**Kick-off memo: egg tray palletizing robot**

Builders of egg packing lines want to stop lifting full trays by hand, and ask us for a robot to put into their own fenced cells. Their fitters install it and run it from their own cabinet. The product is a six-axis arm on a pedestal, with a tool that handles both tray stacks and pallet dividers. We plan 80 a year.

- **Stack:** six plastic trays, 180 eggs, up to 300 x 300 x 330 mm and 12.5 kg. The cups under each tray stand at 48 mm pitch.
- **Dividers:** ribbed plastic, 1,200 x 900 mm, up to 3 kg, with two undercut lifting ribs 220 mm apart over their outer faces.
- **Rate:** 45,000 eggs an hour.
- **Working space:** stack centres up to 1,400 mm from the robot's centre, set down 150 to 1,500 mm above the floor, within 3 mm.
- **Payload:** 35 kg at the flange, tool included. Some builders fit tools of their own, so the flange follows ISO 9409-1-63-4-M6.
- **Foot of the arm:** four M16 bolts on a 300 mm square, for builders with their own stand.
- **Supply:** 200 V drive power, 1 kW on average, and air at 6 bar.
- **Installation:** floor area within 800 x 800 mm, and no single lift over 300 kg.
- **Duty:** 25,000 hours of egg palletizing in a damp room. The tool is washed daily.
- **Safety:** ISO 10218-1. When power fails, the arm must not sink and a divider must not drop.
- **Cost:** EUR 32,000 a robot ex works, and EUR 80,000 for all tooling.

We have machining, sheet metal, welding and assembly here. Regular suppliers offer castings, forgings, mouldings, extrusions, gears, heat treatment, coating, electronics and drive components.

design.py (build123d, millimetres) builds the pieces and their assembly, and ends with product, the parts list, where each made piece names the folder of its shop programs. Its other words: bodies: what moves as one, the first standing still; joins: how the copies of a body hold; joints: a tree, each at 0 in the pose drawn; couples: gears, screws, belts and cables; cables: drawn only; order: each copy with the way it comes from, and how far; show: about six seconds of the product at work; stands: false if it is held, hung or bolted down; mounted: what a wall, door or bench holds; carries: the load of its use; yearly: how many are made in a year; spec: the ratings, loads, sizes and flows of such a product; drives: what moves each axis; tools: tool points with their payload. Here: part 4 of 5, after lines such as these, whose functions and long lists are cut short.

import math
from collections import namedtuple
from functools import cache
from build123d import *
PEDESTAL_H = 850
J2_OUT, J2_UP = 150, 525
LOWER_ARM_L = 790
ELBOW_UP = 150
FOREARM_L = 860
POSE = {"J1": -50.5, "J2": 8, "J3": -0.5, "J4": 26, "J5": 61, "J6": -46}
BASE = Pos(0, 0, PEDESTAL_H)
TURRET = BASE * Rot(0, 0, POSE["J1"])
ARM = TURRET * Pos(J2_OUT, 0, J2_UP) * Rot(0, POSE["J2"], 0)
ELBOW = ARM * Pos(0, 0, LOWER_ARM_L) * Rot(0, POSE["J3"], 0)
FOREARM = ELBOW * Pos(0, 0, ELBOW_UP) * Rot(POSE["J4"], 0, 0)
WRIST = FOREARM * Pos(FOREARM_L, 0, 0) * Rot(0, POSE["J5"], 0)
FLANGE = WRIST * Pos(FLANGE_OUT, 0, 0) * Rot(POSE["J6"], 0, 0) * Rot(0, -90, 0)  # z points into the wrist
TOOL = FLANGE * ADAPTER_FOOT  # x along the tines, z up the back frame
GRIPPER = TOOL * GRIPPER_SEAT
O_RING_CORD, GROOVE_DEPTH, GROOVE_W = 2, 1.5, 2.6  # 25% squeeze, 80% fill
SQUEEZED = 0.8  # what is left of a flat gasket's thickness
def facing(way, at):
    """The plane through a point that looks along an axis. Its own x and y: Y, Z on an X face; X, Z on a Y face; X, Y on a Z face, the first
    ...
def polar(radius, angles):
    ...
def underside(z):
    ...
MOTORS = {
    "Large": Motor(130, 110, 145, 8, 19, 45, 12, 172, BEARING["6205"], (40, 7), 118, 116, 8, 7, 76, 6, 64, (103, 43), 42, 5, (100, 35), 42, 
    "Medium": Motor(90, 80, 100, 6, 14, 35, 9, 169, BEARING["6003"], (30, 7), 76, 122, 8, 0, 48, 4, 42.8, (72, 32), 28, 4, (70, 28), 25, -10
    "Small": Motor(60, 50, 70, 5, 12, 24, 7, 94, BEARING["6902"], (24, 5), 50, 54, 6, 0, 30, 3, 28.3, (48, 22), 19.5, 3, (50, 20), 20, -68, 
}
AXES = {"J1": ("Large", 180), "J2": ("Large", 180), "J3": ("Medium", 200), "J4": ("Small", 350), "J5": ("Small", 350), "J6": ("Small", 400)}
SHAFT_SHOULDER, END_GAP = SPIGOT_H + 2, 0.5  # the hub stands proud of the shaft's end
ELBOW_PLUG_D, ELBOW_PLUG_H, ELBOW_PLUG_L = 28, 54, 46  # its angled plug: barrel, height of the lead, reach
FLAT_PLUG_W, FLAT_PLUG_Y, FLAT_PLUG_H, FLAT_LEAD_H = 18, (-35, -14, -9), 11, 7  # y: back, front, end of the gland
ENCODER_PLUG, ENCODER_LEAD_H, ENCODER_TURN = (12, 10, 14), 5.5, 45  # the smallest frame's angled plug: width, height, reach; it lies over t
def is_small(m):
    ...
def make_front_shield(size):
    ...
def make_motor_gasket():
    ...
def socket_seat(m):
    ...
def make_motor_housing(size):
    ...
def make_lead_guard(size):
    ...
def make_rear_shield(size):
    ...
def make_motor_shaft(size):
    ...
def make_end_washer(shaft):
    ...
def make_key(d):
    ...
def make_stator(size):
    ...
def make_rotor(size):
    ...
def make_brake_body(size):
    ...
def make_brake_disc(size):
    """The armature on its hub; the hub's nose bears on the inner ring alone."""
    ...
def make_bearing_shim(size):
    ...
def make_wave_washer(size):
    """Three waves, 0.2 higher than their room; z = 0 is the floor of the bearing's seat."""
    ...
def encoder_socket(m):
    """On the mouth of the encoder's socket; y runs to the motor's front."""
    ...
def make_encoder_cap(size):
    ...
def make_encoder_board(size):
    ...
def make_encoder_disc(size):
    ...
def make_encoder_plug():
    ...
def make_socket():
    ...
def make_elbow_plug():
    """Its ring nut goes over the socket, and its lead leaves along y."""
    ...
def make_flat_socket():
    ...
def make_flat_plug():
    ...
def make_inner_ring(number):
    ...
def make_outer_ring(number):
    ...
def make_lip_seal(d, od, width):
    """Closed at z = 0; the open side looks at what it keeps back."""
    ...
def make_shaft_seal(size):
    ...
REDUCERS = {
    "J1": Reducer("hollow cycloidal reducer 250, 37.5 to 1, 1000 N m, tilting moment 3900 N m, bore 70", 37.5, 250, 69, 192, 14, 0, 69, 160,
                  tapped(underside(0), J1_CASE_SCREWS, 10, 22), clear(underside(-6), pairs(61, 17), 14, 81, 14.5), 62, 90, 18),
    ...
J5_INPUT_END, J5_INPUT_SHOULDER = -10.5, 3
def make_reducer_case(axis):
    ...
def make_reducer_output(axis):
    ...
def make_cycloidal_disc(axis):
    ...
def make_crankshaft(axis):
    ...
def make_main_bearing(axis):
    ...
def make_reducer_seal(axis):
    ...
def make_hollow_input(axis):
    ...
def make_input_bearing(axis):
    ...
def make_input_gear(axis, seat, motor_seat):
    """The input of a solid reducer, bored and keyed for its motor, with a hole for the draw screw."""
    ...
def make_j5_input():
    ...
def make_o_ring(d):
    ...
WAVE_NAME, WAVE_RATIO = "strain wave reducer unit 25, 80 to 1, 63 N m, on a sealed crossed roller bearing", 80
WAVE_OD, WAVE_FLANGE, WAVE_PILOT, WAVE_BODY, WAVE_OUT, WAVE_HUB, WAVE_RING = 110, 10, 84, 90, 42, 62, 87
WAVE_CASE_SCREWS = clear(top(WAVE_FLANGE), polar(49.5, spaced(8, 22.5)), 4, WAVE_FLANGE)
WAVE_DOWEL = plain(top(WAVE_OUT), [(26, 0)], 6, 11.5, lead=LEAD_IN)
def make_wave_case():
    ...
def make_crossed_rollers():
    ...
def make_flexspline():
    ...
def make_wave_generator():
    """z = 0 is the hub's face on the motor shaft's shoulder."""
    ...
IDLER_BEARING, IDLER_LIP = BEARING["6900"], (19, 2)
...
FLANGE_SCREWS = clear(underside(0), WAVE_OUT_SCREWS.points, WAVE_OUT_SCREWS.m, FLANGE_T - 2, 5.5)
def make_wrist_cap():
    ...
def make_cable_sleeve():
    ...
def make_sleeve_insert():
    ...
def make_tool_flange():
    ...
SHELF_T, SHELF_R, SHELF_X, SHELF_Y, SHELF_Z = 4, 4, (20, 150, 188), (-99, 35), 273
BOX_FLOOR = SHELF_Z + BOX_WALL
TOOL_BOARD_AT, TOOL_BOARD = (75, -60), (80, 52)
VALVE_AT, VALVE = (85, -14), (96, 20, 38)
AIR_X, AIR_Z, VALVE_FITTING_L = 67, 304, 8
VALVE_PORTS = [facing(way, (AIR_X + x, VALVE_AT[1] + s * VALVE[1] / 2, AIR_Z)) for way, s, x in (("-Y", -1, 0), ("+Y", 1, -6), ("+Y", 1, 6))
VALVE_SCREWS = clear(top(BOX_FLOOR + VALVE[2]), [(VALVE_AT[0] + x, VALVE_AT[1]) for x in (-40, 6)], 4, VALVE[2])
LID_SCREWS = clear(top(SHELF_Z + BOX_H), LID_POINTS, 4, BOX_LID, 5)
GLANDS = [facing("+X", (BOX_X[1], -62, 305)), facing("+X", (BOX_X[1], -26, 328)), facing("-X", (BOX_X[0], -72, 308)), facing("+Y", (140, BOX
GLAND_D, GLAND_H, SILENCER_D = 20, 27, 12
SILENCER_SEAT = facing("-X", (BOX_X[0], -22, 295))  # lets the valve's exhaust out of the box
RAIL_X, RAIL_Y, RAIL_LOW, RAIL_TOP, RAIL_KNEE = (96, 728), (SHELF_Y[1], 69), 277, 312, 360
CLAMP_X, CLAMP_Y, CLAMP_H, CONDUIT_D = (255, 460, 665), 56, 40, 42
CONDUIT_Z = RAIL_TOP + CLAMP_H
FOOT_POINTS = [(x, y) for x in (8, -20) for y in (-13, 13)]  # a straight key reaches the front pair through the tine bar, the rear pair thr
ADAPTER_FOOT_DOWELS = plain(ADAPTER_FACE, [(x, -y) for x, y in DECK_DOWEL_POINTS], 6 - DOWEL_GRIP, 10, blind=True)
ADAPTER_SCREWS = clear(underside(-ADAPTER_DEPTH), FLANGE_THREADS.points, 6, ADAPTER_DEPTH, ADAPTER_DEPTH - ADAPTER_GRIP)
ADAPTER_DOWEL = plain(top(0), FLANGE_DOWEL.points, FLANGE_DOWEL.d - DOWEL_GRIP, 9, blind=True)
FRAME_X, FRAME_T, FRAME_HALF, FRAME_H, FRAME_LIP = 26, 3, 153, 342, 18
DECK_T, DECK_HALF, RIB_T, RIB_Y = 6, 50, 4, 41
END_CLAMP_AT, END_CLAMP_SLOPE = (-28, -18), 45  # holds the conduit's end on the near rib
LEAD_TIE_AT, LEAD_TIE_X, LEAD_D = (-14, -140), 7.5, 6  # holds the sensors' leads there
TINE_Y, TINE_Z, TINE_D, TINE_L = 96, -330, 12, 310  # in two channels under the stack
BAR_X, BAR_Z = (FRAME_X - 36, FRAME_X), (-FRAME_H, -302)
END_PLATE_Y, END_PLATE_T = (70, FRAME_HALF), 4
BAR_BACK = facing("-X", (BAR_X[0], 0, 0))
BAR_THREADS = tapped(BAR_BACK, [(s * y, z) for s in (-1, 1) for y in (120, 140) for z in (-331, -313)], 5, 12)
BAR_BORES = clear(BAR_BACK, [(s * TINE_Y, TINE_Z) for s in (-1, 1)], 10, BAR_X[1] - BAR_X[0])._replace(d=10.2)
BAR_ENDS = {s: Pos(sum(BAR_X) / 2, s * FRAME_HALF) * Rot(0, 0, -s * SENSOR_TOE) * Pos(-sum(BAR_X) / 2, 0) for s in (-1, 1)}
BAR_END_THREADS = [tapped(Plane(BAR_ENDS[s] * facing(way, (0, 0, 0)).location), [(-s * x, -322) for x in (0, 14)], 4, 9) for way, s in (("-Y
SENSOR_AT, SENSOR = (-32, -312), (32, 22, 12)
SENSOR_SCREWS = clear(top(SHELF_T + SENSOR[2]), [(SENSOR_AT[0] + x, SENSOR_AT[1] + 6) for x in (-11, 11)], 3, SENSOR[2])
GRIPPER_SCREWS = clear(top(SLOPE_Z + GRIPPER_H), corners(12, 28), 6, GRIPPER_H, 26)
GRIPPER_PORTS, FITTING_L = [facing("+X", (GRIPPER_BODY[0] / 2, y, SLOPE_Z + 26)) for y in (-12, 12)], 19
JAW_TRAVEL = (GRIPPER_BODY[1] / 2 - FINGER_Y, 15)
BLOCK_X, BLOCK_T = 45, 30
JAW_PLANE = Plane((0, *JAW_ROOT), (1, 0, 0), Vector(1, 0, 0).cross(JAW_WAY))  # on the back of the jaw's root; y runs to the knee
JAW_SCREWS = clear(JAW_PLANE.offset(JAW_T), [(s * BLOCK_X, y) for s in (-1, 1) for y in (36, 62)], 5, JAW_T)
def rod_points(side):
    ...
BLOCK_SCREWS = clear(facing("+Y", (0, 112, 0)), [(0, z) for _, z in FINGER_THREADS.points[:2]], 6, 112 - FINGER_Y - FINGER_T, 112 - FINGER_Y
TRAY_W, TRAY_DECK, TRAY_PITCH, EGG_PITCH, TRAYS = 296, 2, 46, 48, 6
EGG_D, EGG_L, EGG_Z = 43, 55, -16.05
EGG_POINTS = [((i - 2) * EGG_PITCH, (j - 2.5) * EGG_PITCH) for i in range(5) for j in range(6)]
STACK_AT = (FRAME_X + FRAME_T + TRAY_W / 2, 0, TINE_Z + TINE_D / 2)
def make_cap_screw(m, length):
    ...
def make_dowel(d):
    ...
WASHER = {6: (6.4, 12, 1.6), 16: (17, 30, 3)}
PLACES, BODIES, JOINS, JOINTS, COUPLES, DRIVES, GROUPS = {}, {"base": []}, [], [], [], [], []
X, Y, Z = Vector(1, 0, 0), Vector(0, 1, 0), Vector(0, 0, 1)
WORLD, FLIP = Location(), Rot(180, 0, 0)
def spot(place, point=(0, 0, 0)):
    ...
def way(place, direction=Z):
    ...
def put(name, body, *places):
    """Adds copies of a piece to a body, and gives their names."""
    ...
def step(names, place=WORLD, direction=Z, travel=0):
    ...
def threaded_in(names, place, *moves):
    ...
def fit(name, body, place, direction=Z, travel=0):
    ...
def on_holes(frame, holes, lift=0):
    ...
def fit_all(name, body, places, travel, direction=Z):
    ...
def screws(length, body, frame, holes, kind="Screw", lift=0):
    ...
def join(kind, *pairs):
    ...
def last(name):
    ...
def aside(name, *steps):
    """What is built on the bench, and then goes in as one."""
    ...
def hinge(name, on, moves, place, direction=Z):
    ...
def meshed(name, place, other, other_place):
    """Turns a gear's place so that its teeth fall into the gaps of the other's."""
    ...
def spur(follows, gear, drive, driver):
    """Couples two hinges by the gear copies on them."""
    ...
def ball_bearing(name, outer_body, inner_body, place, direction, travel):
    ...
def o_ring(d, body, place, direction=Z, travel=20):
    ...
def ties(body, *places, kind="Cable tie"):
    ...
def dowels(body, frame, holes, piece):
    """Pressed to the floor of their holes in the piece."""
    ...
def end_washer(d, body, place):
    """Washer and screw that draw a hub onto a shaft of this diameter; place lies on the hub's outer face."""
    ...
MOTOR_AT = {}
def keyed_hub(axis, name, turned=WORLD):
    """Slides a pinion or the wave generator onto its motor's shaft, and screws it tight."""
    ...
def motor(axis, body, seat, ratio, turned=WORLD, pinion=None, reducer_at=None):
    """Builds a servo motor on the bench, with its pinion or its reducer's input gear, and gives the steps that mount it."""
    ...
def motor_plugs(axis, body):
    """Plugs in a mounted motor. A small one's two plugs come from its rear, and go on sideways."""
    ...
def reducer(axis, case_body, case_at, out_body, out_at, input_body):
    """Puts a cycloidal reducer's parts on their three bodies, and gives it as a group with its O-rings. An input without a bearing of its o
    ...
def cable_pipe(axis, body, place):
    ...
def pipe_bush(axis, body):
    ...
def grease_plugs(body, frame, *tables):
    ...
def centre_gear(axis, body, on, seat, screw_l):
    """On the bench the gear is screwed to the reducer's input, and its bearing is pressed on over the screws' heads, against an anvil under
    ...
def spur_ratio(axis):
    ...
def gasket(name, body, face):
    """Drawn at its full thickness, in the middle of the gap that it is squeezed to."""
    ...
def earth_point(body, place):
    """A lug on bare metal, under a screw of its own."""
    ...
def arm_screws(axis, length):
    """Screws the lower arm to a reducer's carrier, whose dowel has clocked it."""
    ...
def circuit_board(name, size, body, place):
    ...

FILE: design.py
for name, on, moves, frame, direction in (("J1", "base", "turret", TURRET * Pos(0, 0, BASE_H + 35), Z), ("J2", "turret", "lower arm", ARM * Pos(0, -95, 0), Y), ("J3", "lower arm", "elbow", ELBOW * Pos(0, -110, 0), Y),
                                          ("J4", "elbow", "forearm", FOREARM * Pos(180, 0, 0), X), ("J5", "forearm", "wrist", WRIST, Y), ("J6", "wrist", "tool", FLANGE * Pos(0, 0, 20), -Z)):
    hinge(name, on, moves, frame, direction)

# ---------------------------------------------------------------- pedestal and base
column, top_plate, panel = Pos(0, 0, PLATE_T), Pos(0, 0, PEDESTAL_H - TOP_PLATE_T), BASE * REAR_PLANE.offset(SQUEEZED * GASKET_T).location
under_plate = top_plate * FLIP
supply_earth, base_to_pedestal, base_to_panel = (place * Rot(0, 0, angle) for place, angle in zip(on_holes(BASE, BASE_EARTH_HOLES), (0, 0, 180)))
pedestal_earth, panel_earth = on_holes(top_plate, PEDESTAL_EARTH)[0] * Rot(0, 0, 180), panel * Pos(*EARTH_AT, PANEL_T) * Rot(0, 0, -90)
ORDER = [fit("Floor plate", "base", WORLD), fit("Rear column half", "base", column, Z, 50), fit("Front column half", "base", column * Rot(0, 0, 180), -X, 50),
         fit("Top plate", "base", top_plate, Z, 50), dowels("base", top_plate, FOOT_DOWELS, "Top plate"), fit_all("Floor anchor", "base", on_holes(WORLD, PLATE_HOLES["floor"]), 40),
         fit("Cable basket", "base", column, -X, 40), screws(10, "base", column, BASKET_SCREWS, lift=2), fit("Base", "base", BASE, Z, 50),
         fit_all("Washer M16", "base", [BASE * Pos(x, y, FOOT_T) for x, y in FOOT_BOLTS], 20), fit_all("Bolt M16x65", "base", [BASE * Pos(x, y, FOOT_T + WASHER[16][2]) for x, y in FOOT_BOLTS], 70),
         *[threaded_in(put(name, "base", under_plate * Pos(x, y, z)), under_plate, (0, 0, 30), (2 * x, 2 * y, 0)) for name, z in (("Washer M16", 0), ("Nut M16", WASHER[16][2])) for x, y in FOOT_BOLTS]]
join("weld", *[(f"{half} column half-1", plate) for half in ("Rear", "Front") for plate in ("Floor plate-1", "Top plate-1")], ("Rear column half-1", "Front column half-1"))  # MAG, 5 mm fillets and two butt seams
ORDER += [gasket("Plate gasket", "base", BASE * REAR_PLANE.location),
          step(aside("connector panel", fit("Connector plate", "base", panel),
                     step(put("Bulkhead socket", "base", panel) + put("Plug hood", "base", panel) + put("Plug lever", "base", *[panel * Pos(PLUG_AT) * Rot(0, 0, a) for a in (0, 180)]), panel, Z, 30),
                     screws(10, "base", panel, PLUG_SCREWS), fit("Battery box", "base", panel, Z, 50), screws(8, "base", panel, BATTERY_SCREWS), fit("Bulkhead union", "base", panel * Pos(AIR_INLET_AT), Z, 30),
                     fit("Union nut", "base", panel * Pos(AIR_INLET_AT) * FLIP, Z, 30), *earth_point("base", panel_earth),
                     *circuit_board("Battery board", BATTERY_BOARD, "base", panel * Pos(BATTERY_BOARD_AT) * FLIP)), panel, Z, 70), screws(16, "base", panel, PANEL_HOLES),
          *[s for place in (supply_earth, base_to_pedestal, base_to_panel, pedestal_earth) for s in earth_point("base", place)], *grease_plugs("base", BASE, BASE_GREASE_PORT),
          fit("Stop block", "base", BASE, Z, 30), screws(25, "base", BASE, STOP_SCREWS)]

# ---------------------------------------------------------------- J1, turret, J2 and lower arm
j1, j1_motor, j2 = TURRET * J1_SEAT.location, TURRET * J1_MOTOR_SEAT.location * Rot(0, 0, -90), TURRET * J2_SEAT.location
ORDER += [fit("Harness grommet", "base", BASE, Z, 40), cable_pipe("J1", "base", BASE * Pos(0, 0, BASE_H - BASE_SEAT.steps[1][1])),
          step(reducer("J1", "turret", j1, "base", BASE * J1_SEAT.location, "J1 input"), BASE, Z, 180), screws(85, "base", BASE * J1_SEAT.location, REDUCERS["J1"].out_holes),
          centre_gear("J1", "J1 input", "turret", j1, 25),
          step(aside("turret", fit("Turret", "turret", TURRET), fit("Stop dog", "turret", TURRET * DOG_SEAT.location, Y, 20), screws(45, "turret", TURRET * DOG_SEAT.location, DOG_SCREWS),
                     fit("J1 pipe seal", "turret", TURRET * TURRET_PIPE_SEAT.plane.offset(-TURRET_PIPE_SEAT.steps[1][1]).location, Z, 70)), BASE, Z, 180),
          screws(50, "turret", TURRET, TURRET_SCREWS), pipe_bush("J1", "base"),
          *motor("J1", "turret", j1_motor, spur_ratio("J1"), meshed("J1 pinion", j1_motor, "J1 centre gear", j1), "J1 pinion"), *motor_plugs("J1", "turret"),
          step(reducer("J2", "turret", j2, "lower arm", ARM * Pos(-J2_OUT, 0, -J2_UP) * J2_SEAT.location, "J2 rotor"), j2, Z, 110), screws(30, "turret", j2, REDUCERS["J2"].case_holes),
          *motor("J2", "turret", TURRET * J2_MOTOR_SEAT.location, REDUCERS["J2"].ratio, reducer_at=j2), *motor_plugs("J2", "turret"),
          *grease_plugs("turret", TURRET, TURRET_GREASE_HOLES, *TURRET_RIM_HOLES),
          fit("Eye bolt", "turret", on_holes(TURRET, TURRET_EYE_HOLE)[0], Z, 20), fit("Harness hood", "turret", TURRET, Z, 20), screws(12, "turret", TURRET, TURRET_HOOD_HOLES, lift=BRACKET_T),
          ties("turret", TURRET * HOOD_TIE.location, kind="Hood tie"),
          fit("Lower arm", "lower arm", ARM, -Y, 60), *arm_screws("J2", 55), fit_all("Grease nipple", "lower arm", [on_holes(ARM, h)[0] for h in ARM_NIPPLE_HOLES], 20),
          screws(10, "lower arm", ARM, ARM_PLUG_HOLE), *earth_point("lower arm", on_holes(ARM, ARM_EARTH_HOLE)[0])]
join("press", ("Harness grommet-1", "Base-1"), ("J1 pipe seal-1", "Turret-1"))
join("glue", ("Bearing 6814 outer ring-1", "Turret-1"))  # retaining compound; this bearing carries the gear's weight
join("tie", ("Hood tie-1", "Harness hood-1"))
spur("J1 rotor", "J1 pinion-1", "J1 input", "J1 centre gear-1")

# ---------------------------------------------------------------- wrist and J6
j6, j6_out = WRIST * J6_SEAT.location, WRIST * Rot(POSE["J6"], 0, 0) * J6_SEAT.location
cap = WRIST * WRIST_BACK.location
wave = aside("J6 reducer", step(put("Circular spline", "wrist", j6) + put("Crossed rollers", "wrist", j6) + put("Flexspline", "tool", j6_out)), o_ring(WAVE_RING, "wrist", j6 * Pos(0, 0, GROOVE_DEPTH / 2), -Z),
             dowels("tool", j6_out, WAVE_DOWEL, "Flexspline"))
wrist = aside("wrist", fit("Wrist housing", "wrist", WRIST), *motor("J6", "wrist", WRIST * J6_MOTOR_SEAT.location * Rot(0, 0, 90), WAVE_RATIO),
              *keyed_hub("J6", "Wave generator"), step(wave, j6, Z, 40),
              screws(20, "wrist", j6, WAVE_CASE_SCREWS), fit("Tool flange", "tool", FLANGE, -Z, 20), screws(16, "tool", FLANGE, FLANGE_SCREWS))
wrist_cap = aside("wrist cap", fit("Wrist cap", "wrist", cap), o_ring(CAP_GROOVE[0], "wrist", cap * Pos(0, 0, sum(CAP_GROOVE[1:]) / 2), -Z))
COUPLES.append({"follows": "J6 rotor", "drive": "J6", "ratio": -WAVE_RATIO, "between": ["Wave generator-1", "Flexspline-1"], "unit": True})

# ---------------------------------------------------------------- forearm and J5
j5, j5_out, j5_motor = FOREARM * J5_SEAT.location, WRIST * Pos(-FOREARM_L, 0, 0) * J5_SEAT.location, FOREARM * J5_MOTOR_SEAT.location * Rot(0, 0, -90)
support, j5_gear = FOREARM * FOREARM_BEARING_SEAT.plane.offset(-SUPPORT_DEPTH).location, j5 * Pos(0, 0, J5_INPUT_SHOULDER + hub_end(GEARS["J5 gear"])) * FLIP

sleeve, far_face = WRIST * facing("+Y", (0, SLEEVE_Y, 0)).location, FOREARM * FAR_FACE.location
steps = [fit("Forearm", "forearm", FOREARM), fit("J5 support seal", "forearm", support * Pos(0, 0, -0.5) * FLIP, -Z, 30), step(wrist, FOREARM, X, 220),
         step(reducer("J5", "forearm", j5, "wrist", j5_out, "J5 input"), j5, -Z, 80), screws(20, "forearm", j5, REDUCERS["J5"].case_holes), screws(45, "wrist", j5_out, REDUCERS["J5"].out_holes),
         step(aside("J5 support", fit("Cable sleeve", "wrist", sleeve), ball_bearing("Bearing 6808", "forearm", "wrist", support, -Z, 30)), sleeve, Z, 50),
         *motor_plugs("J6", "wrist"), fit("Sleeve insert", "wrist", sleeve, Z, 30), step(wrist_cap, cap, Z, 80), screws(40, "wrist", cap, CAP_SCREWS),
         fit("J5 gear", "J5 input", j5_gear, Z, 30), *end_washer(GEARS["J5 gear"].bore, "J5 input", j5 * underside(J5_INPUT_END - END_GAP).location)]
join("press", ("J5 support seal-1", "Forearm-1"), ("Cable sleeve-1", "Wrist housing-1"), ("Cable sleeve-1", "Bearing 6808 inner ring-1"), ("Sleeve insert-1", "Cable sleeve-1"))
join("glue", ("Bearing 6808 outer ring-1", "Forearm-1"))
hinge("J5 input", "forearm", "J5 input", j5)
driver, driver_body, driver_at = "J5 gear", "J5 input", j5_gear
for k, pin in enumerate(on_holes(FOREARM, FOREARM_IDLER_HOLES), 1):
    body, at = f"J5 idler {k}", pin * Pos(0, 0, IDLER_PIN_H + IDLER_BEARING[3] + IDLER_LIP[1]) * FLIP
    at, driver_copy = at * meshed("J5 idler", at, driver, driver_at), last(driver)
    steps += [fit("Idler pin", "forearm", pin, Z, 20),
              step(aside(body, fit("J5 idler", body, at), ball_bearing("Bearing 6900", body, "forearm", pin * Pos(0, 0, IDLER_PIN_H), -Z, 20)), pin, Z, 30)]
    join("glue", (f"Bearing 6900 outer ring-{k}", f"J5 idler-{k}"))
    join("press", (f"Bearing 6900 inner ring-{k}", f"Idler pin-{k}"))
    hinge(body, "forearm", body, pin * Pos(0, 0, IDLER_PIN_H + IDLER_BEARING[3] / 2))
    spur(body, f"J5 idler-{k}", driver_body, driver_copy)
    driver, driver_body, driver_at = "J5 idler", body, at
near_cover, far_cover = (FOREARM * face.offset(SQUEEZED * GASKET_T).location for face in (NEAR_FACE, FAR_FACE))
idler_top = IDLER_PIN_H + IDLER_BEARING[3]
steps += [fit_all("Washer M6", "forearm", on_holes(FOREARM, FOREARM_IDLER_HOLES, idler_top), 10), screws(25, "forearm", FOREARM, FOREARM_IDLER_HOLES, "Button screw", idler_top + WASHER[6][2]),
          *motor("J5", "forearm", j5_motor, spur_ratio("J5"), meshed("J5 pinion", j5_motor, driver, driver_at), "J5 pinion"), *motor_plugs("J5", "forearm"),
          fit("Lead plate", "forearm", far_face, Z, 30), screws(8, "forearm", FOREARM, LEAD_PLATE_HOLES, lift=LEAD_PLATE_T),
          *[fit("Lead coupling", "forearm", far_face * Pos(-COUPLING_X, s * COUPLING[1] / 2, LEAD_PLATE_T), Z, 20) for s in (-1, 1)],
          *[ties("forearm", far_face * plane.location, kind=name) for name, (plane, _) in PLATE_TIES.items()],
          gasket("Cover gasket", "forearm", FOREARM * NEAR_FACE.location), fit("Gear cover", "forearm", near_cover, Z, 30), screws(16, "forearm", near_cover, COVERS["near"].screws),
          fit_all("Sealing washer", "forearm", on_holes(near_cover, COVER_PLUGS), 10), screws(10, "forearm", near_cover, COVER_PLUGS, "Button screw", 1),
          gasket("Cable cover gasket", "forearm", far_face), fit("Cable cover", "forearm", far_cover, Z, 30), screws(12, "forearm", far_cover, COVERS["far"].screws)]
join("tie", *[(f"{name}-1", "Lead plate-1") for name in PLATE_TIES], *[("Coupling tie-1", f"Lead coupling-{k}") for k in (1, 2)])
spur("J5 rotor", "J5 pinion-1", driver_body, "J5 idler-2")

# ---------------------------------------------------------------- elbow, J3 and J4
j3, j4, j4_out = ELBOW * J3_SEAT.location, ELBOW * J4_SEAT.location, FOREARM * Pos(0, 0, -ELBOW_UP) * J4_SEAT.location
j3_out, j4_motor = ARM * Pos(0, 0, LOWER_ARM_L) * J3_SEAT.location, ELBOW * J4_MOTOR_SEAT.location * Rot(0, 0, J4_MOTOR_ANGLE)
forearm = aside("forearm", *steps, *grease_plugs("forearm", FOREARM, FOREARM_GREASE_PORT), fit("Neck grommet", "forearm", FOREARM * NECK_FACE.location, Z, 40),
                cable_pipe("J4", "forearm", FOREARM * NECK_FACE.offset(-FOREARM_NECK_SEAT.steps[1][1]).location),
                step(reducer("J4", "elbow", j4, "forearm", j4_out, "J4 input"), j4, -Z, 150), screws(55, "forearm", j4_out, REDUCERS["J4"].out_holes), centre_gear("J4", "J4 input", "elbow", j4, 16))
elbow = aside("elbow", fit("Elbow casing", "elbow", ELBOW), step(reducer("J3", "elbow", j3, "lower arm", j3_out, "J3 rotor"), j3, Z, 150),
              screws(25, "elbow", j3, REDUCERS["J3"].case_holes), *motor("J3", "elbow", ELBOW * J3_MOTOR_SEAT.location, REDUCERS["J3"].ratio, reducer_at=j3), *motor_plugs("J3", "elbow"),
              fit("Screw plug", "elbow", on_holes(ELBOW, ELBOW_PLUG_HOLE)[0], Z, 20), *grease_plugs("elbow", ELBOW, *ELBOW_GREASE_HOLES))
clamp_plate = ELBOW * ELBOW_NEAR_FACE.location
ORDER += [step(elbow, ELBOW, Y, 60), *arm_screws("J3", 35), step(forearm, ELBOW, X, 150), screws(45, "elbow", ELBOW, ELBOW_J4_SCREWS),
          fit("J4 pipe seal", "elbow", ELBOW * ELBOW_REAR_FACE.location * FLIP, -Z, 30), pipe_bush("J4", "forearm"),
          *motor("J4", "elbow", j4_motor, spur_ratio("J4"), meshed("J4 pinion", j4_motor, "J4 centre gear", j4), "J4 pinion"), *motor_plugs("J4", "elbow"),
          fit("Harness cover", "lower arm", ARM, -Y, 30), fit_all("Serrated washer M6", "lower arm", on_holes(ARM, ARM_COVER_HOLES, SHEET_T), 10),
          screws(12, "lower arm", ARM, ARM_COVER_HOLES, lift=SHEET_T + LOCK_WASHER_T[6]),
          ties("lower arm", *[ARM * plane.location for plane in ARM_TIES], kind="Cover tie"),
          fit("Harness clamp", "elbow", clamp_plate, Z, 30), screws(12, "elbow", ELBOW, ELBOW_CLAMP_HOLES, lift=BRACKET_T),
          fit("Elbow tray", "elbow", ELBOW, X, 130), screws(16, "elbow", ELBOW, ELBOW_TRAY_HOLES, lift=TRAY_T), ties("elbow", clamp_plate * CLAMP_TIE.location)]
join("press", ("J4 pipe seal-1", "Elbow casing-1"), ("Neck grommet-1", "Forearm-1"))
join("tie", *[(f"Cover tie-{k + 1}", "Harness cover-1") for k in range(len(ARM_TIES))], (last("Cable tie"), "Harness clamp-1"))
spur("J4 rotor", "J4 pinion-1", "J4 input", "J4 centre gear-1")

# ---------------------------------------------------------------- valve box and rail
ORDER += [step(aside("shelf", fit("Box shelf", "elbow", ELBOW), fit("Conduit rail", "elbow", ELBOW, Y, 30)), ELBOW, Z, 40), screws(16, "elbow", ELBOW, ELBOW_TOP_HOLES, lift=SHELF_T),
          fit_all("Pipe clamp", "elbow", [ELBOW * Pos(x, CLAMP_Y, RAIL_TOP) for x in CLAMP_X], 30), fit_all("Nut M8", "elbow", [ELBOW * Pos(x, CLAMP_Y, RAIL_TOP - SHELF_T) * FLIP for x in CLAMP_X], 15),
          fit("Valve box", "elbow", ELBOW, Z, 30), *circuit_board("Tool board", TOOL_BOARD, "elbow", ELBOW * Pos(*TOOL_BOARD_AT, BOX_FLOOR)),
          fit("Valve", "elbow", ELBOW, Z, 90), screws(45, "elbow", ELBOW, VALVE_SCREWS), *[fit("Cable gland", "elbow", ELBOW * p.location, Z, 20) for p in GLANDS],
          fit("Silencer", "elbow", ELBOW * SILENCER_SEAT.location, Z, 20), fit("Box lid", "elbow", ELBOW, Z, 20), screws(16, "elbow", ELBOW, LID_SCREWS)]
join("weld", ("Conduit rail-1", "Box shelf-1"))  # TIG

# ---------------------------------------------------------------- tool
STAINLESS = "Stainless screw"
near_rib, far_rib = (TOOL * facing("-Y", (0, y, 0)).location for y in (-RIB_Y, RIB_Y + RIB_T))
rib = aside("near rib", fit("Frame rib", "tool", near_rib), fit("Weld nut", "tool", near_rib * Pos(END_CLAMP_AT) * FLIP, Z, 10))
frame = aside("tool frame", fit("Back frame", "tool", TOOL), fit("Frame deck", "tool", TOOL * Pos(0, 0, -DECK_T), -X, 30), fit("Tine bar", "tool", TOOL, -X, 30),
              step(rib, TOOL, -X, 140), fit("Frame rib", "tool", far_rib, -X, 30), fit("Gripper plate", "tool", GRIPPER, Z, 30))
join("weld", ("Frame deck-1", "Back frame-1"), ("Tine bar-1", "Back frame-1"), ("Weld nut-1", "Frame rib-1"),
     *[(f"Frame rib-{k}", other) for k in (1, 2) for other in ("Back frame-1", "Frame deck-1", "Gripper plate-1", "Tine bar-1")])  # TIG
ORDER += [step(aside("adapter", fit("Tool adapter", "tool", FLANGE), dowels("tool", FLANGE, ADAPTER_DOWEL, "Tool adapter"), dowels("tool", FLANGE, ADAPTER_FOOT_DOWELS, "Tool adapter")), FLANGE, -Z, 20),
          screws(20, "tool", FLANGE, ADAPTER_SCREWS, STAINLESS), step(frame, TOOL, -Z, 30),
          fit_all("Stainless screw M8x20", "tool", [TOOL * Pos(x, y, -DECK_T) * FLIP for x, y in FOOT_POINTS], FRAME_H + 20),
          fit("Pipe clamp", "tool", near_rib * Pos(*END_CLAMP_AT, RIB_T) * Rot(0, 0, END_CLAMP_SLOPE), Z, 30), ties("tool", near_rib * Pos(LEAD_TIE_AT), kind="Lead tie"),
          fit_all("Bar end plate", "tool", [TOOL * BAR_BACK.location, TOOL * ALONG.offset(BAR_X[0] - END_PLATE_T).location], 20), screws(12, "tool", TOOL, BAR_THREADS, STAINLESS, END_PLATE_T),
          fit_all("Tine", "tool", [TOOL * facing("+X", (FRAME_X + FRAME_T, s * TINE_Y, TINE_Z)).location for s in (-1, 1)], 70), fit_all("Nut M10", "tool", on_holes(TOOL, BAR_BORES, END_PLATE_T), 20)]
join("tie", ("Lead tie-1", "Frame rib-1"))
for threads, side in zip(BAR_END_THREADS, (-1, 1)):
    end = TOOL * BAR_ENDS[side]
    plate, sensor = (end * facing("-Y", (0, (side > 0) * depth, 0)).location for depth in (SHELF_T, 2 * SHELF_T + SENSOR[2]))
    heads = [end * facing("+Y" if side > 0 else "-Y", (x, side * (SHELF_T + SENSOR[2]), z)).location for x, z in SENSOR_SCREWS.points]
    ORDER += [fit("Sensor plate", "tool", plate, -side * Z, 20), screws(10, "tool", TOOL, threads, STAINLESS, SHELF_T), fit("Stack sensor", "tool", sensor, -side * Z, 20), fit_all("Stainless screw M3x16", "tool", heads, 20)]
JAWS = {"left jaw": GRIPPER, "right jaw": GRIPPER * Rot(0, 0, 180)}
ORDER += [step(put("Gripper body", "tool", GRIPPER) + [put("Gripper finger", body, at)[0] for body, at in JAWS.items()], GRIPPER, Z, 30), screws(40, "tool", GRIPPER, GRIPPER_SCREWS, STAINLESS)]
for body, at in JAWS.items():
    blocks = [at * Pos(s * BLOCK_X, 0, 0) for s in (-1, 1)]
    ORDER += [fit_all("Jaw block", body, blocks, 20, Y), *[screws(20, body, b, BLOCK_SCREWS, STAINLESS) for b in blocks], fit("Jaw", body, at, JAW_PLANE.z_dir, 20), screws(16, body, at, JAW_SCREWS, "Button screw")]
    JOINTS.append({"name": body, "type": "slide", "on": "tool", "moves": body, "at": spot(at, (0, 0, rod_points(1)[0][1])), "axis": way(at, Y), "range": list(JAW_TRAVEL)})
    DRIVES.append({"joint": body, "by": ["Gripper body-1", f"Gripper finger-{list(JAWS).index(body) + 1}"], "rated": 130, "peak": 130, "speed": 100})  # two 12 mm pistons at 6 bar, without the closing spring; one valve moves both jaws together

# ---------------------------------------------------------------- the stack on the tines
stack = []
for k in range(TRAYS):
    at = TOOL * Pos(STACK_AT) * Pos(0, 0, k * TRAY_PITCH) * Rot(0, 0, 90 * (k % 2))
    stack += [fit("Egg tray", "tool", at, Z, 60 * (k > 0)), fit_all("Egg", "tool", [at * Pos(x, y, EGG_Z) for x, y in EGG_POINTS], 40)]
    join("rests", *[(last("Egg tray"), under) for under in ([f"Egg tray-{k}"] if k else ["Tine-1", "Tine-2"])], *[(egg, last("Egg tray")) for egg in stack[-1]["put"]])
ORDER.append(step(aside("stack", *stack), TOOL, X, TINE_L + 20))

# ================================================================ cables
# Supply. The cabinet outside the fence takes 3 x 400 V through a 16 A breaker and a transformer to 200 V. Its six-axis amplifier feeds the motors from a 300 V link and
# trips on each channel's overcurrent; its 24 V, 10 A supply feeds brakes, valve and sensors through fuses, and 5 V, 2 A the encoders. Two thick cables end in the plug on the base.
# Stop. The stop buttons and the gate switch open the amplifier's two contactors and drop the brake relay, so all six brakes close. The same relay cuts the outputs
# for the gripper's valve, and a dump valve at the cabinet vents the air line.
# Earth. A 6 mm2 lead goes to its own screw on the base, and two straps of that size go from screws of their own there to the pedestal and to the connector plate.
# Each lug lies on bare metal under a serrated washer; the J1 pipe is clamped to the base. The fourth core of each motor lead earths that motor and the link that it is screwed to.
# The lower arm has no motor: a 6 mm2 lead, d 4, runs from the plug's earth contact to a screw of its own there, and serrated washers join the harness cover to it.
# J1, J2: amplifier channels 1 and 2, 25 A (46 A peak), 4 x 4 mm2 with a 0.5 mm2 pair for the 24 V, 1 A brake, d 12. At 4800 rpm the winding gives 163 V of its 200.
# J3: channel 3, 12 A (22 A peak), 4 x 1.5 mm2 with a pair for the 24 V, 0.7 A brake, d 9. At 5000 rpm the winding gives 146 V.
# J4, J5, J6: channels 4 to 6, 3.5 A (9 A peak), 4 x 0.5 mm2 with a pair for the 24 V, 0.4 A brake, d 5.
# All leads that cross a joint are made for a twist of 360 degrees a metre. Between their tie and the sleeve's insert J6's have over 450 mm, so J5's 140 degrees ask 310.
# Between the socket's clamp and the hood's tie the harness hangs in one free loop in the base, and has over 700 mm, so J1's 170 degrees ask 240.
# Encoders 1 to 6: serial inputs of the axis card, 5 V, 0.15 A each, d 4; four cells keep their counts, through the battery board's fuse and diode.
# Tool line, d 8: 24 V, 1 A and four signals to the tool board in the valve box, which passes two outputs to the valve's 1.5 W coils, and feeds the two stack sensors through a fuse, on screened leads, d 6.
# Air, 6 bar: an 8 mm line from the union on the base to the valve, and two 6 mm lines in the conduit to the gripper. Without current the valve shuts all its ports, so the jaws
# stay as they are, and their springs keep the divider when the air has leaked away; its hand buttons let their air out once the line is vented. The air lines stand among the cables, with no passage drawn
CABLES = []


def on(body, frame, *points, spread=1):
    """spread: how much of its shift a lead keeps at these points."""
    return [(body, frame, Vector(p), spread) for p in points]


def cable(d, finish, *ways, shift=(0, 0), ends=(3, 4)):
    """A smooth run through points; shift moves all but the points at its ends sideways, to its own place in the bundle."""
    points = [p for w in ways for p in w]
    spots = [Vector(spot(frame, p)) for _, frame, p, _ in points]
    through, side = [], None
    for k, (body, _, _, spread) in enumerate(points):
        along = sum(((b - a).normalized() / (b - a).length for a, b in zip(spots[max(k - 1, 0):k + 1], spots[max(k, 1):k + 2])), Vector()).normalized()
        side = (Y if side is None else side)
        side = (side - along * side.dot(along) + X * 1e-6).normalized()
        moved = spots[k] + (side * shift[0] + along.cross(side) * shift[1]) * spread * (ends[0] <= k < len(points) - ends[1])
        through.append([body, [round(v, 1) for v in moved], [round(v, 3) for v in along]])
    CABLES.append({"d": d, "finish": finish, "through": through})


def plug(axis, body, encoder, lead):
    """The last stretch into a motor's power or encoder plug, from this far out."""
    m, at = MOTORS[AXES[axis][0]], MOTOR_AT[axis]
    seat = at * (encoder_socket(m) if encoder else socket_seat(m)).location
    if encoder and not is_small(m):
        return on(body, seat, (0, 0, lead), (0, 0, 0), spread=0)
    y, z = (ELBOW_PLUG_L, ELBOW_PLUG_H) if not is_small(m) else (ENCODER_PLUG[2], ENCODER_LEAD_H) if encoder else (FLAT_PLUG_Y[2], FLAT_LEAD_H)
    return on(body, seat, (0, y + lead, z), (0, y, z), spread=0)


def along_motor(axis, body, encoder):
    """A small motor's lead comes in from the side, and runs back along the housing through the tie."""
    x, y, _ = tied_leads()[encoder]
    bend = [(x, y - LEAD_BEND + c, MOTOR_TIE_Z + 3 + s) for c, s in polar(LEAD_BEND, (90, 60, 30, 0))]
    return on(body, MOTOR_AT[axis], (x, y - LEAD_BEND - 4, MOTOR_TIE_Z + 3 + LEAD_BEND), *bend, (x, y, MOTOR_TIE_Z), (x, y, MOTOR_TIE_Z - 3), spread=0) + plug(axis, body, encoder, 8)


def coupling_end(encoder, end, *leads):
    """Points in line with a coupling, this far beyond its rear (-1) or its front end (1)."""
    length, width, height = COUPLING
    return on("forearm", FOREARM, *[(COUPLING_X + end * (length / 2 + lead), CHEEK_Y[1] + LEAD_PLATE_T + height / 2, (encoder - 0.5) * width) for lead in leads], spread=0)


def over_tab(encoder):
    """Up the lead plate's tab through its tie, and over the bend to the coupling."""
    height, side, tied = LEAD_PLATE_T + SMALL_LEADS[encoder] / 2, encoder - 0.5, sum(SMALL_LEADS) / 2
    way_up = [(TAB_L + 14, tied, 3), (TAB_L, tied, 0), (TAB_TIE, tied, 0), (6, 7, 1), (-2, 10, -0.5)]  # along the tab, between the two leads, off the tab
    return on("forearm", far_face * LEAD_TAB, *[(x, side * apart, height + off) for x, apart, off in way_up], spread=0) + coupling_end(encoder, -1, 2, 0)


def j6_loop(encoder):
    """From the tie round one loose turn, which climbs over itself, and down through the sleeve's insert."""
    (rear, front), r, side, low, high = LOOP_X, LOOP_R[encoder], INSERT_LEADS[encoder], CHEEK_Y[1] + LEAD_PLATE_T + SMALL_LEADS[encoder] / 2, CHEEK_Y[1] + 13
    x0, _, z0 = spot(FOREARM.inverse() * sleeve, (0, side, 0))
    tied = (encoder - 0.5) * sum(SMALL_LEADS) / 2
    turns = [(front + x, low, z) for x, z in polar(r, range(-90, 91, 30))] + [(rear + x, high, z) for x, z in polar(r, range(90, 271, 30))]
    down = [(x0 - LEAD_BEND + c, high - LEAD_BEND + s, z0 + (c - LEAD_BEND) / 4) for c, s in [(-5, LEAD_BEND), *polar(LEAD_BEND, (90, 60, 30))]]
    return (on("forearm", FOREARM, *[(LOOP_TIE_X + x, low, tied) for x in (-2, 2, 8)], (rear - 5, low, tied - 10), *turns, (front, high, 10 - r), *down)
            + on("wrist", sleeve, *[(0, side, z) for z in (high - LEAD_BEND - SLEEVE_Y, INSERT_Z[1] + 4, INSERT_Z[0] + 3, INSERT_Z[0])]))


LEAD_BEND = 18
BLACK, RED, BLUE, EARTH_GREEN, GREY_SLEEVE = "#17171a rubber", "#b3201c plastic", "#1f55b0 plastic", "#9fb322 plastic", "#6e6c6e fabric"
SLACK_R, SLACK_AT, SLACK_Y = 56, (62, 92), -42  # the loop in the base passes beside the J1 axis, turns down and back, and rises on the axis
SLACK = [(SLACK_AT[0] + x, SLACK_Y * math.cos(math.radians(10 * k)) ** 2, SLACK_AT[1] + z) for k, (x, z) in enumerate(polar(SLACK_R, range(90, -151, -30)))]
FROM_PLUG = on("base", panel, (*PLUG_AT, -12), (*PLUG_AT, RELIEF_Z), (PLUG_AT[0] + 2, PLUG_AT[1], RELIEF_Z - 22)) + on("base", BASE, (-40, -10, 144), spread=0.5) + on("base", BASE, (0, -34, 144))
J1_PIPE = on("base", BASE, (31, SLACK_Y, 148), *SLACK, (3, 0, 92), (0, 0, 122), (0, 0, 205), (0, 0, 290)) + on("turret", TURRET, (0, 0, 385), (0, 0, 408))
SLEEVE = on("turret", TURRET, (-66, 6, 445), (-125, -40, 422), (-172, -115, 345), (-150, -165, 292), (-80, -200, 325), (-5, -235, 400)) + on("lower arm", ARM, (-42, -261, -40), (-3, -254, 85))
UP_ARM = on("lower arm", ARM, *[(0, -254, z) for z in (125, 160, 400, 650, 690, 702)], spread=0.5)  # the bundle lies flat under the cover
ARCH = on("lower arm", ARM, (0, -263, 738), (-12, -268, 795)) + on("elbow", ELBOW, (25, -264, 62), (110, -190, 98), (184, -140, 121), (223, -100, 113), (227, -82, 60), (232, -80, -15))
TO_ARM = J1_PIPE + on("turret", TURRET, (-22, 4, 441)) + SLEEVE
TO_ELBOW = TO_ARM + UP_ARM + ARCH + on("elbow", ELBOW, (218, -45, -54), (175, 25, -50))
UNDER_ELBOW = on("elbow", ELBOW, (100, 50, -70), (30, 55, -112))
UP_ELBOW = on("elbow", ELBOW, (-45, 60, -100), (-80, 65, -20), (-60, 60, 70))

J4_PIPE = on("elbow", ELBOW, (-15, 10, 130), (35, 0, 149), (76, 0, 150)) + on("forearm", FOREARM, (150, 0, 0), (235, 0, 0), (400, 10, 0))
IN_WRIST = [on("wrist", WRIST, (-2.2, 43.3, -2.7), (-8.7, 36.8, -2), (-17.6, 34.6, -1), (-29, 36.2, 0)), on("wrist", WRIST, (-2.4, 43.4, 4), (-10.5, 36.2, 8), (-28, 30, 18), (-50, 24.5, 23))]  # J6's power and encoder lead
BEHIND_WING = on("elbow", ELBOW, (165, 110, -22), (222, 132, 14), (264, 130, 65), (270, 118, 170))

for encoder, (large, medium, small) in enumerate(((12, 9, 5), (4, 4, 4))):
    s = 1 - 2 * encoder
    to_j1 = [(-95, 22, 460), (-157, 54, 541), (-145, 98, 597)] if encoder else [(-65, 7, 454), (-111, 46, 446), (-119, 98, 471)]
    to_j2 = [(106, 45, 418), (118, 140, 420), (136, 212, 428)] if encoder else [(103, 48, 430), (138, 82, 412)]
    to_j3 = [(115, 100, -68), (66, 180, -75), (20, 218, -73)] if encoder else [(105, 38, -78), (40, 32, -96), (8, 48, -99)]
    cable(large, BLACK, FROM_PLUG, J1_PIPE, on("turret", TURRET, (-17, 1, 442)), on("turret", TURRET, *to_j1, spread=0), plug("J1", "turret", encoder, 6 + 16 * encoder), shift=(7 * s, 6))
    cable(large, BLACK, FROM_PLUG, J1_PIPE, on("turret", TURRET, (21, 17, 447), (57, 32, 454)), on("turret", TURRET, *to_j2, spread=0), plug("J2", "turret", encoder, 20), shift=(8 * s, -5))
    cable(medium, BLACK, FROM_PLUG, TO_ELBOW, on("elbow", ELBOW, *to_j3, spread=0), plug("J3", "elbow", encoder, 4 + 10 * encoder), shift=(9 * s, 0))
    cable(small, BLACK, FROM_PLUG, TO_ELBOW, UNDER_ELBOW, UP_ELBOW, on("elbow", ELBOW, (-5, 78, 92), (42, 86, 106)), along_motor("J4", "elbow", encoder), shift=(4 * s, 8))
    cable(small, BLACK, FROM_PLUG, TO_ELBOW, UNDER_ELBOW, UP_ELBOW, J4_PIPE, on("forearm", FOREARM, (540, -34, 0)), along_motor("J5", "forearm", encoder), shift=(3 * s, 3))
    cable(small, BLACK, FROM_PLUG, TO_ELBOW, UNDER_ELBOW, UP_ELBOW, J4_PIPE, on("forearm", FOREARM, (560, 30, 0)), over_tab(encoder), shift=(3 * s, -3))
    cable(small, BLACK, coupling_end(encoder, 1, 0, 1), j6_loop(encoder), IN_WRIST[encoder], plug("J6", "wrist", encoder, 8))
lug = lambda body, place, *leads: on(body, place, *[(0, -21 - lead, 3.5) for lead in leads], spread=0)
cable(4, EARTH_GREEN, FROM_PLUG, TO_ARM, UP_ARM[:2], on("lower arm", ARM, (8, -250, 257), spread=0), lug("lower arm", on_holes(ARM, ARM_EARTH_HOLE)[0], 19, 0), shift=(-3, -12))
cable(4, EARTH_GREEN, lug("base", base_to_pedestal, 0, 2), on("base", BASE, (-161, 113, 38), (-179, 106, 24), (-186, 92, 8)), lug("base", pedestal_earth, 6, 0))
cable(4, EARTH_GREEN, lug("base", base_to_panel, 0, 8), on("base", BASE, (-161, 110, 163), (-161, 94, 176)), lug("base", panel_earth, 6, 0))
cable(40, GREY_SLEEVE, SLEEVE)
cable(40, GREY_SLEEVE, on("lower arm", ARM, (0, -261, 722)), ARCH, on("elbow", ELBOW, (230, -72, -32)))

normal_to = lambda body, frame, plane, *heights, x=0: on(body, frame * plane.location, *[(x, 0, z) for z in heights])
gland = lambda k, *heights, x=0: normal_to("elbow", ELBOW, GLANDS[k], *heights, x=x)
board_pad = lambda x, y: on("elbow", ELBOW, *[(TOOL_BOARD_AT[0] + x, TOOL_BOARD_AT[1] + y, BOX_FLOOR + STANDOFF_H + BOARD_T + z) for z in (0, 14)])
cable(8, BLUE, FROM_PLUG, TO_ELBOW, BEHIND_WING, on("elbow", ELBOW, (215, 112, 280), (155, 95, 326)), gland(3, GLAND_H + 4, -8), on("elbow", ELBOW, (112, -18, 334), (68, -36, 328)), board_pad(-20, 19)[::-1], shift=(5, -9), ends=(3, 6))
cable(8, RED, on("base", panel, (*AIR_INLET_AT, -16), (*AIR_INLET_AT, -50), (60, 112, -105), (47, 140, -150)), TO_ELBOW, BEHIND_WING,
      on("elbow", ELBOW, (200, 104, 252), (110, 92, 252), (66, 20, 250), (32, -46, 241), (-21, -60, 238), (-42, -64, 268)), gland(2, GLAND_H + 8, -8), on("elbow", ELBOW, (55, -59, 306)),
      normal_to("elbow", ELBOW, VALVE_PORTS[0], VALVE_FITTING_L), shift=(-6, -8))
end_clamp = PLACES["Pipe clamp"][-1]
# The conduit's free end is cut short enough to hang in one even bow from the rail to the tool, with no surplus to bulge out as the wrist lifts.
CONDUIT = (on("elbow", ELBOW, *[(x, CLAMP_Y, CONDUIT_Z) for x in (CLAMP_X[0] - 50, *CLAMP_X)], (753, 69, 343), (836, 95, 320), (921, 109, 297))
           + on("tool", TOOL, (97, -71, 179), (61, -97, 102)) + on("tool", end_clamp, (60, 6, CLAMP_H + 3), *[(x, 0, CLAMP_H) for x in (12, -20)]))
cable(CONDUIT_D, "#141416 plastic", CONDUIT)
for k, s in enumerate((-1, 1)):
    cable(6, RED, normal_to("elbow", ELBOW, VALVE_PORTS[1 + k], VALVE_FITTING_L), gland(4, -8, GLAND_H, x=-3.2 * s), on("elbow", ELBOW, (85, 84, 318), (130, 84, 350), (175, 60, 354)), CONDUIT,
          on("tool", TOOL, (-66, -91, -42), (-90, -91, -24), (-105, -74, 6), (-130, -43 + 5 * s, 31), (-188, 11 * s - 3, 24)), on("tool", GRIPPER, (109, 12 * s + 5, -4), (92, 12 * s, -34)),
          normal_to("tool", GRIPPER, GRIPPER_PORTS[k], FITTING_L + 6, FITTING_L), shift=(3.2 * s, 0))
    tied = on("tool", near_rib, *[(LEAD_TIE_AT[0] - 3 * s, LEAD_TIE_AT[1] + z, RIB_T + LEAD_D / 2) for z in (8, -8)])
    across = [(-14, -60, -180), (-32, -118, -212)] if s < 0 else [(-24, -55, -215), (-31, -47, -272), (-38, 10, -288), (-45, 90, -275)]
    cable(LEAD_D, "#d9c21a plastic", board_pad(31, 10 * s), on("elbow", ELBOW, (136, -65 + 41 * k, 322 + 15 * k)), gland(k, -8, GLAND_H),
          on("elbow", ELBOW, (224 - 5 * k, -38 + 36 * k, 320 + 23 * k), (195 + 14 * k, 15 - 4 * k, 343 + 12 * k), (192 + 3 * k, 38 + k, 350 + 5 * k)), CONDUIT, on("tool", TOOL, (-48 - 4 * s, -78, -68)), tied,
          on("tool", TOOL, *across), on("tool", TOOL * BAR_ENDS[s], (-81, -8 * s, -247), (-104, 8 * s, -290), (SENSOR_AT[0] - 50, 10 * s, SENSOR_AT[1] - 3), (SENSOR_AT[0] - 42, 10 * s, SENSOR_AT[1] - 3)),
          shift=(0, 6 * s), ends=(5, 7 + len(across)))
cable(4, BLACK, board_pad(2.5, 19), on("elbow", ELBOW, (92, -44, 316), (112, -38, 304), (118, VALVE_AT[1] - 9, 298)))  # both valve coils
cable(4, BLACK, on("base", panel, (*BATTERY_AT, -BATTERY[2]), (-10, 85, -56), (BATTERY_BOARD_AT[0], 65, -STANDOFF_H - BOARD_T)))
cable(4, BLACK, on("base", panel, (BATTERY_BOARD_AT[0], 109, -STANDOFF_H - BOARD_T), (20, 116, -32), (0, 132, -32), (*PLUG_AT, -12)))

down = lambda y: on("base", WORLD, (-202, y, 660), (-202, y, 380), (-202, y, 130), (-245, 1.3 * y, 52), (-340, 1.7 * y, 36), (-480, 1.7 * y, 14))
for dx in (-17, 17):
    y = -PLUG_AT[0] - dx
    cable(20, "#2a2c2e rubber", on("base", panel, (PLUG_AT[0] + dx, PLUG_AT[1], sum(PLUG[2:]) + 20)), on("base", BASE, (-312, y, 130), (-344, y, 70), (-322, y, 0), (-255, y - 6, -62), (-208, y - 12, -120)), down(y - 14))
cable(8, BLUE, on("base", panel, (*AIR_INLET_AT, 20)), on("base", BASE, (-250, -66, 82), (-306, -62, 36), (-322, -58, -25), (-290, -50, -98), (-228, -38, -155)), down(-34))
cable(4, EARTH_GREEN, lug("base", supply_earth, 0, 2), on("base", BASE, (-166, -112, 35), (-204, -98, 20), (-250, -78, -12), (-262, -60, -60), (-222, -40, -130)), down(-41))


def copies(name, piece):
    return [place * piece for place in PLACES[name]]


if __name__ == "__main__":
    assembly = Compound(children=[
        *copies("Floor plate", make_floor_plate()),  # Floor plate
        *copies("Rear column half", make_column_half(True)),  # Rear column half
        *copies("Front column half", make_column_half()),  # Front column half
        *copies("Top plate", make_top_plate()),  # Top plate
        *copies("Dowel 10", make_dowel(10)),  # Dowel 10
        *copies("Floor anchor", make_floor_anchor()),  # Floor anchor
        *copies("Cable basket", make_cable_basket()),  # Cable basket
        *copies("Base", make_base()),  # Base
        *copies("Plate gasket", make_plate_gasket()),  # Plate gasket
        *copies("Connector plate", make_connector_plate()),  # Connector plate
        *copies("Bulkhead socket", make_bulkhead_socket()),  # Bulkhead socket
        *copies("Plug hood", make_plug_hood()),  # Plug hood
        *copies("Plug lever", make_plug_lever()),  # Plug lever
        *copies("Battery box", make_battery_box()),  # Battery box
        *copies("Bulkhead union", make_bulkhead_union()),  # Bulkhead union
        *copies("Union nut", make_union_nut()),  # Union nut
        *copies("Earth lug", make_earth_lug()),  # Earth lug
        *copies("Serrated washer M5", make_serrated_washer(5)),  # Serrated washer M5
        *copies("Standoff", make_standoff()),  # Standoff
        *copies("Battery board", make_board(BATTERY_BOARD)),  # Battery board
        *copies("Stop block", make_stop_block()),  # Stop block
        *copies("Harness grommet", make_harness_grommet()),  # Harness grommet
        *copies("J1 cable pipe", make_cable_pipe("J1")),  # J1 cable pipe
        *copies("J1 pipe bush", make_pipe_bush("J1")),  # J1 pipe bush
        *copies("O-ring 75x2", make_o_ring(75)),  # O-ring 75x2
        *copies("J1 reducer case", make_reducer_case("J1")),  # J1 reducer case
        *copies("J1 main bearing", make_main_bearing("J1")),  # J1 main bearing
        *copies("J1 reducer seal", make_reducer_seal("J1")),  # J1 reducer seal
        *copies("J1 reducer carrier", make_reducer_output("J1")),  # J1 reducer carrier
        *copies("J1 cycloidal disc", make_cycloidal_disc("J1")),  # J1 cycloidal disc
        *copies("J1 crankshaft", make_crankshaft("J1")),  # J1 crankshaft
        *copies("J1 reducer input", make_hollow_input("J1")),  # J1 reducer input
        *copies("J1 input bearing", make_input_bearing("J1")),  # J1 input bearing
        *copies("O-ring 189x2", make_o_ring(189)),  # O-ring 189x2
        *copies("O-ring 146x2", make_o_ring(146)),  # O-ring 146x2
        *copies("J1 centre gear", make_gear("J1 centre gear")),  # J1 centre gear
        *copies("Bearing 6814 outer ring", make_outer_ring("6814")),  # Bearing 6814 outer ring
        *copies("Bearing 6814 inner ring", make_inner_ring("6814")),  # Bearing 6814 inner ring
        *copies("Turret", make_turret()),  # Turret
        *copies("Stop dog", make_stop_dog()),  # Stop dog
        *copies("J1 pipe seal", make_lip_seal(*PIPES["J1"].seal)),  # J1 pipe seal
        *copies("Large motor shaft", make_motor_shaft("Large")),  # Large motor shaft
        *copies("Large rotor", make_rotor("Large")),  # Large rotor
        *copies("Bearing 6205 outer ring", make_outer_ring("6205")),  # Bearing 6205 outer ring
        *copies("Bearing 6205 inner ring", make_inner_ring("6205")),  # Bearing 6205 inner ring
        *copies("Large motor housing", make_motor_housing("Large")),  # Large motor housing
        *copies("Large stator", make_stator("Large")),  # Large stator
        *copies("Large lead guard", make_lead_guard("Large")),  # Large lead guard
        *copies("Large front shield", make_front_shield("Large")),  # Large front shield
        *copies("Large brake", make_brake_body("Large")),  # Large brake
        *copies("Large brake disc", make_brake_disc("Large")),  # Large brake disc
        *copies("Large bearing shim", make_bearing_shim("Large")),  # Large bearing shim
        *copies("Large wave washer", make_wave_washer("Large")),  # Large wave washer
        *copies("Large rear shield", make_rear_shield("Large")),  # Large rear shield
        *copies("Tie screw M6x200", make_cap_screw(6, 200)),  # Tie screw M6x200
        *copies("Large encoder cap", make_encoder_cap("Large")),  # Large encoder cap
        *copies("Large encoder board", make_encoder_board("Large")),  # Large encoder board
        *copies("Large encoder disc", make_encoder_disc("Large")),  # Large encoder disc
        *copies("Motor socket M16", make_socket()),  # Motor socket M16
        *copies("Angled motor plug", make_elbow_plug()),  # Angled motor plug
        *copies("Large shaft seal", make_shaft_seal("Large")),  # Large shaft seal
        *copies("Key 19", make_key(19)),  # Key 19
        *copies("O-ring 106x2", make_o_ring(106)),  # O-ring 106x2
        *copies("J1 pinion", make_gear("J1 pinion")),  # J1 pinion
        *copies("End washer 19", make_end_washer(19)),  # End washer 19
        *copies("J2 reducer case", make_reducer_case("J2")),  # J2 reducer case
        *copies("J2 main bearing", make_main_bearing("J2")),  # J2 main bearing
        *copies("J2 reducer seal", make_reducer_seal("J2")),  # J2 reducer seal
        *copies("J2 reducer carrier", make_reducer_output("J2")),  # J2 reducer carrier
        *copies("J2 cycloidal disc", make_cycloidal_disc("J2")),  # J2 cycloidal disc
        *copies("J2 crankshaft", make_crankshaft("J2")),  # J2 crankshaft
        *copies("O-ring 187x2", make_o_ring(187)),  # O-ring 187x2
        *copies("O-ring 12x2", make_o_ring(12)),  # O-ring 12x2
        *copies("J2 reducer input", make_input_gear("J2", J2_SEAT, J2_MOTOR_SEAT)),  # J2 reducer input
        *copies("Grease plug", make_grease_plug()),  # Grease plug
        *copies("Eye bolt", make_eye_bolt()),  # Eye bolt
        *copies("Harness hood", make_harness_hood()),  # Harness hood
        *copies("Hood tie", make_cable_tie(HOOD_LOOP, TIE_BAND)),  # Hood tie
        *copies("Cover tie", make_cable_tie(COVER_LOOP, TIE_BAND)),  # Cover tie
        *copies("Cable tie", make_cable_tie(HARNESS_LOOP, TIE_BAND)),  # Cable tie
        *copies("Lower arm", make_lower_arm()),  # Lower arm
        *copies("J2 screw ring", make_screw_ring("J2")),  # J2 screw ring
        *copies("J3 screw ring", make_screw_ring("J3")),  # J3 screw ring
        *copies("Grease nipple", make_grease_nipple()),  # Grease nipple
        *copies("Circular spline", make_wave_case()),  # Circular spline
        *copies("Crossed rollers", make_crossed_rollers()),  # Crossed rollers
        *copies("Flexspline", make_flexspline()),  # Flexspline
        *copies("O-ring 87x2", make_o_ring(87)),  # O-ring 87x2
        *copies("Wrist housing", make_wrist_housing()),  # Wrist housing
        *copies("Small motor shaft", make_motor_shaft("Small")),  # Small motor shaft
        *copies("Small rotor", make_rotor("Small")),  # Small rotor
        *copies("Bearing 6902 outer ring", make_outer_ring("6902")),  # Bearing 6902 outer ring
        *copies("Bearing 6902 inner ring", make_inner_ring("6902")),  # Bearing 6902 inner ring
        *copies("Small motor housing", make_motor_housing("Small")),  # Small motor housing
        *copies("Small stator", make_stator("Small")),  # Small stator
        *copies("Small lead guard", make_lead_guard("Small")),  # Small lead guard
        *copies("Small front shield", make_front_shield("Small")),  # Small front shield
        *copies("Small brake", make_brake_body("Small")),  # Small brake
        *copies("Small brake disc", make_brake_disc("Small")),  # Small brake disc
        *copies("Small bearing shim", make_bearing_shim("Small")),  # Small bearing shim
        *copies("Small wave washer", make_wave_washer("Small")),  # Small wave washer
        *copies("Small rear shield", make_rear_shield("Small")),  # Small rear shield
        *copies("Tie screw M3x110", make_cap_screw(3, 110)),  # Tie screw M3x110
        *copies("Small encoder cap", make_encoder_cap("Small")),  # Small encoder cap
        *copies("Small encoder board", make_encoder_board("Small")),  # Small encoder board
        *copies("Small encoder disc", make_encoder_disc("Small")),  # Small encoder disc
        *copies("Flat motor socket", make_flat_socket()),  # Flat motor socket
        *copies("Flat motor plug", make_flat_plug()),  # Flat motor plug
        *copies("Encoder plug", make_encoder_plug()),  # Encoder plug
        *copies("Motor tie", make_motor_tie()),  # Motor tie
        *copies("Small shaft seal", make_shaft_seal("Small")),  # Small shaft seal
        *copies("Key 12", make_key(12)),  # Key 12
        *copies("Motor gasket", make_motor_gasket()),  # Motor gasket
        *copies("Wave generator", make_wave_generator()),  # Wave generator
        *copies("End washer 12", make_end_washer(12)),  # End washer 12
        *copies("Tool flange", make_tool_flange()),  # Tool flange
        *copies("Wrist cap", make_wrist_cap()),  # Wrist cap
        *copies("O-ring 89x2", make_o_ring(89)),  # O-ring 89x2
        *copies("Forearm", make_forearm()),  # Forearm
        *copies("J5 support seal", make_lip_seal(*SUPPORT_SEAL)),  # J5 support seal
        *copies("J5 reducer case", make_reducer_case("J5")),  # J5 reducer case
        *copies("J5 main bearing", make_main_bearing("J5")),  # J5 main bearing
        *copies("J5 reducer seal", make_reducer_seal("J5")),  # J5 reducer seal
        *copies("J5 reducer carrier", make_reducer_output("J5")),  # J5 reducer carrier
        *copies("J5 cycloidal disc", make_cycloidal_disc("J5")),  # J5 cycloidal disc
        *copies("J5 crankshaft", make_crankshaft("J5")),  # J5 crankshaft
        *copies("J5 reducer input", make_j5_input()),  # J5 reducer input
        *copies("J5 input bearing", make_input_bearing("J5")),  # J5 input bearing
        *copies("O-ring 85x2", make_o_ring(85)),  # O-ring 85x2
        *copies("O-ring 58x2", make_o_ring(58)),  # O-ring 58x2
        *copies("Bearing 6808 outer ring", make_outer_ring("6808")),  # Bearing 6808 outer ring
        *copies("Bearing 6808 inner ring", make_inner_ring("6808")),  # Bearing 6808 inner ring
        *copies("Cable sleeve", make_cable_sleeve()),  # Cable sleeve
        *copies("Sleeve insert", make_sleeve_insert()),  # Sleeve insert
        *copies("Lead plate", make_lead_plate()),  # Lead plate
        *copies("Lead coupling", make_lead_coupling()),  # Lead coupling
        *copies("Coupling tie", make_cable_tie(PLATE_TIES["Coupling tie"][1], TIE_BAND)),  # Coupling tie
        *copies("Loop tie", make_cable_tie(PLATE_TIES["Loop tie"][1], TIE_BAND)),  # Loop tie
        *copies("Tab tie", make_cable_tie(PLATE_TIES["Tab tie"][1], TIE_BAND)),  # Tab tie
        *copies("J5 gear", make_gear("J5 gear")),  # J5 gear
        *copies("Idler pin", make_idler_pin()),  # Idler pin
        *copies("J5 idler", make_gear("J5 idler")),  # J5 idler
        *copies("Bearing 6900 outer ring", make_outer_ring("6900")),  # Bearing 6900 outer ring
        *copies("Bearing 6900 inner ring", make_inner_ring("6900")),  # Bearing 6900 inner ring
        *copies("J5 pinion", make_gear("J5 pinion")),  # J5 pinion
        *copies("Cover gasket", make_cover_gasket("near")),  # Cover gasket
        *copies("Gear cover", make_forearm_cover("near")),  # Gear cover
        *copies("Sealing washer", make_sealing_washer()),  # Sealing washer
        *copies("Cable cover gasket", make_cover_gasket("far")),  # Cable cover gasket
        *copies("Cable cover", make_forearm_cover("far")),  # Cable cover
        *copies("Neck grommet", make_neck_grommet()),  # Neck grommet
        *copies("J4 cable pipe", make_cable_pipe("J4")),  # J4 cable pipe
        *copies("J4 pipe bush", make_pipe_bush("J4")),  # J4 pipe bush
        *copies("O-ring 35x2", make_o_ring(35)),  # O-ring 35x2
        *copies("J4 reducer case", make_reducer_case("J4")),  # J4 reducer case
        *copies("J4 main bearing", make_main_bearing("J4")),  # J4 main bearing
        *copies("J4 reducer seal", make_reducer_seal("J4")),  # J4 reducer seal
        *copies("J4 reducer carrier", make_reducer_output("J4")),  # J4 reducer carrier
        *copies("J4 cycloidal disc", make_cycloidal_disc("J4")),  # J4 cycloidal disc
        *copies("J4 crankshaft", make_crankshaft("J4")),  # J4 crankshaft
        *copies("J4 reducer input", make_hollow_input("J4")),  # J4 reducer input

        *copies("J4 input bearing", make_input_bearing("J4")),  # J4 input bearing
        *copies("O-ring 109x2", make_o_ring(109)),  # O-ring 109x2
        *copies("O-ring 76x2", make_o_ring(76)),  # O-ring 76x2
        *copies("J4 centre gear", make_gear("J4 centre gear")),  # J4 centre gear
        *copies("Bearing 6807 outer ring", make_outer_ring("6807")),  # Bearing 6807 outer ring
        *copies("Bearing 6807 inner ring", make_inner_ring("6807")),  # Bearing 6807 inner ring
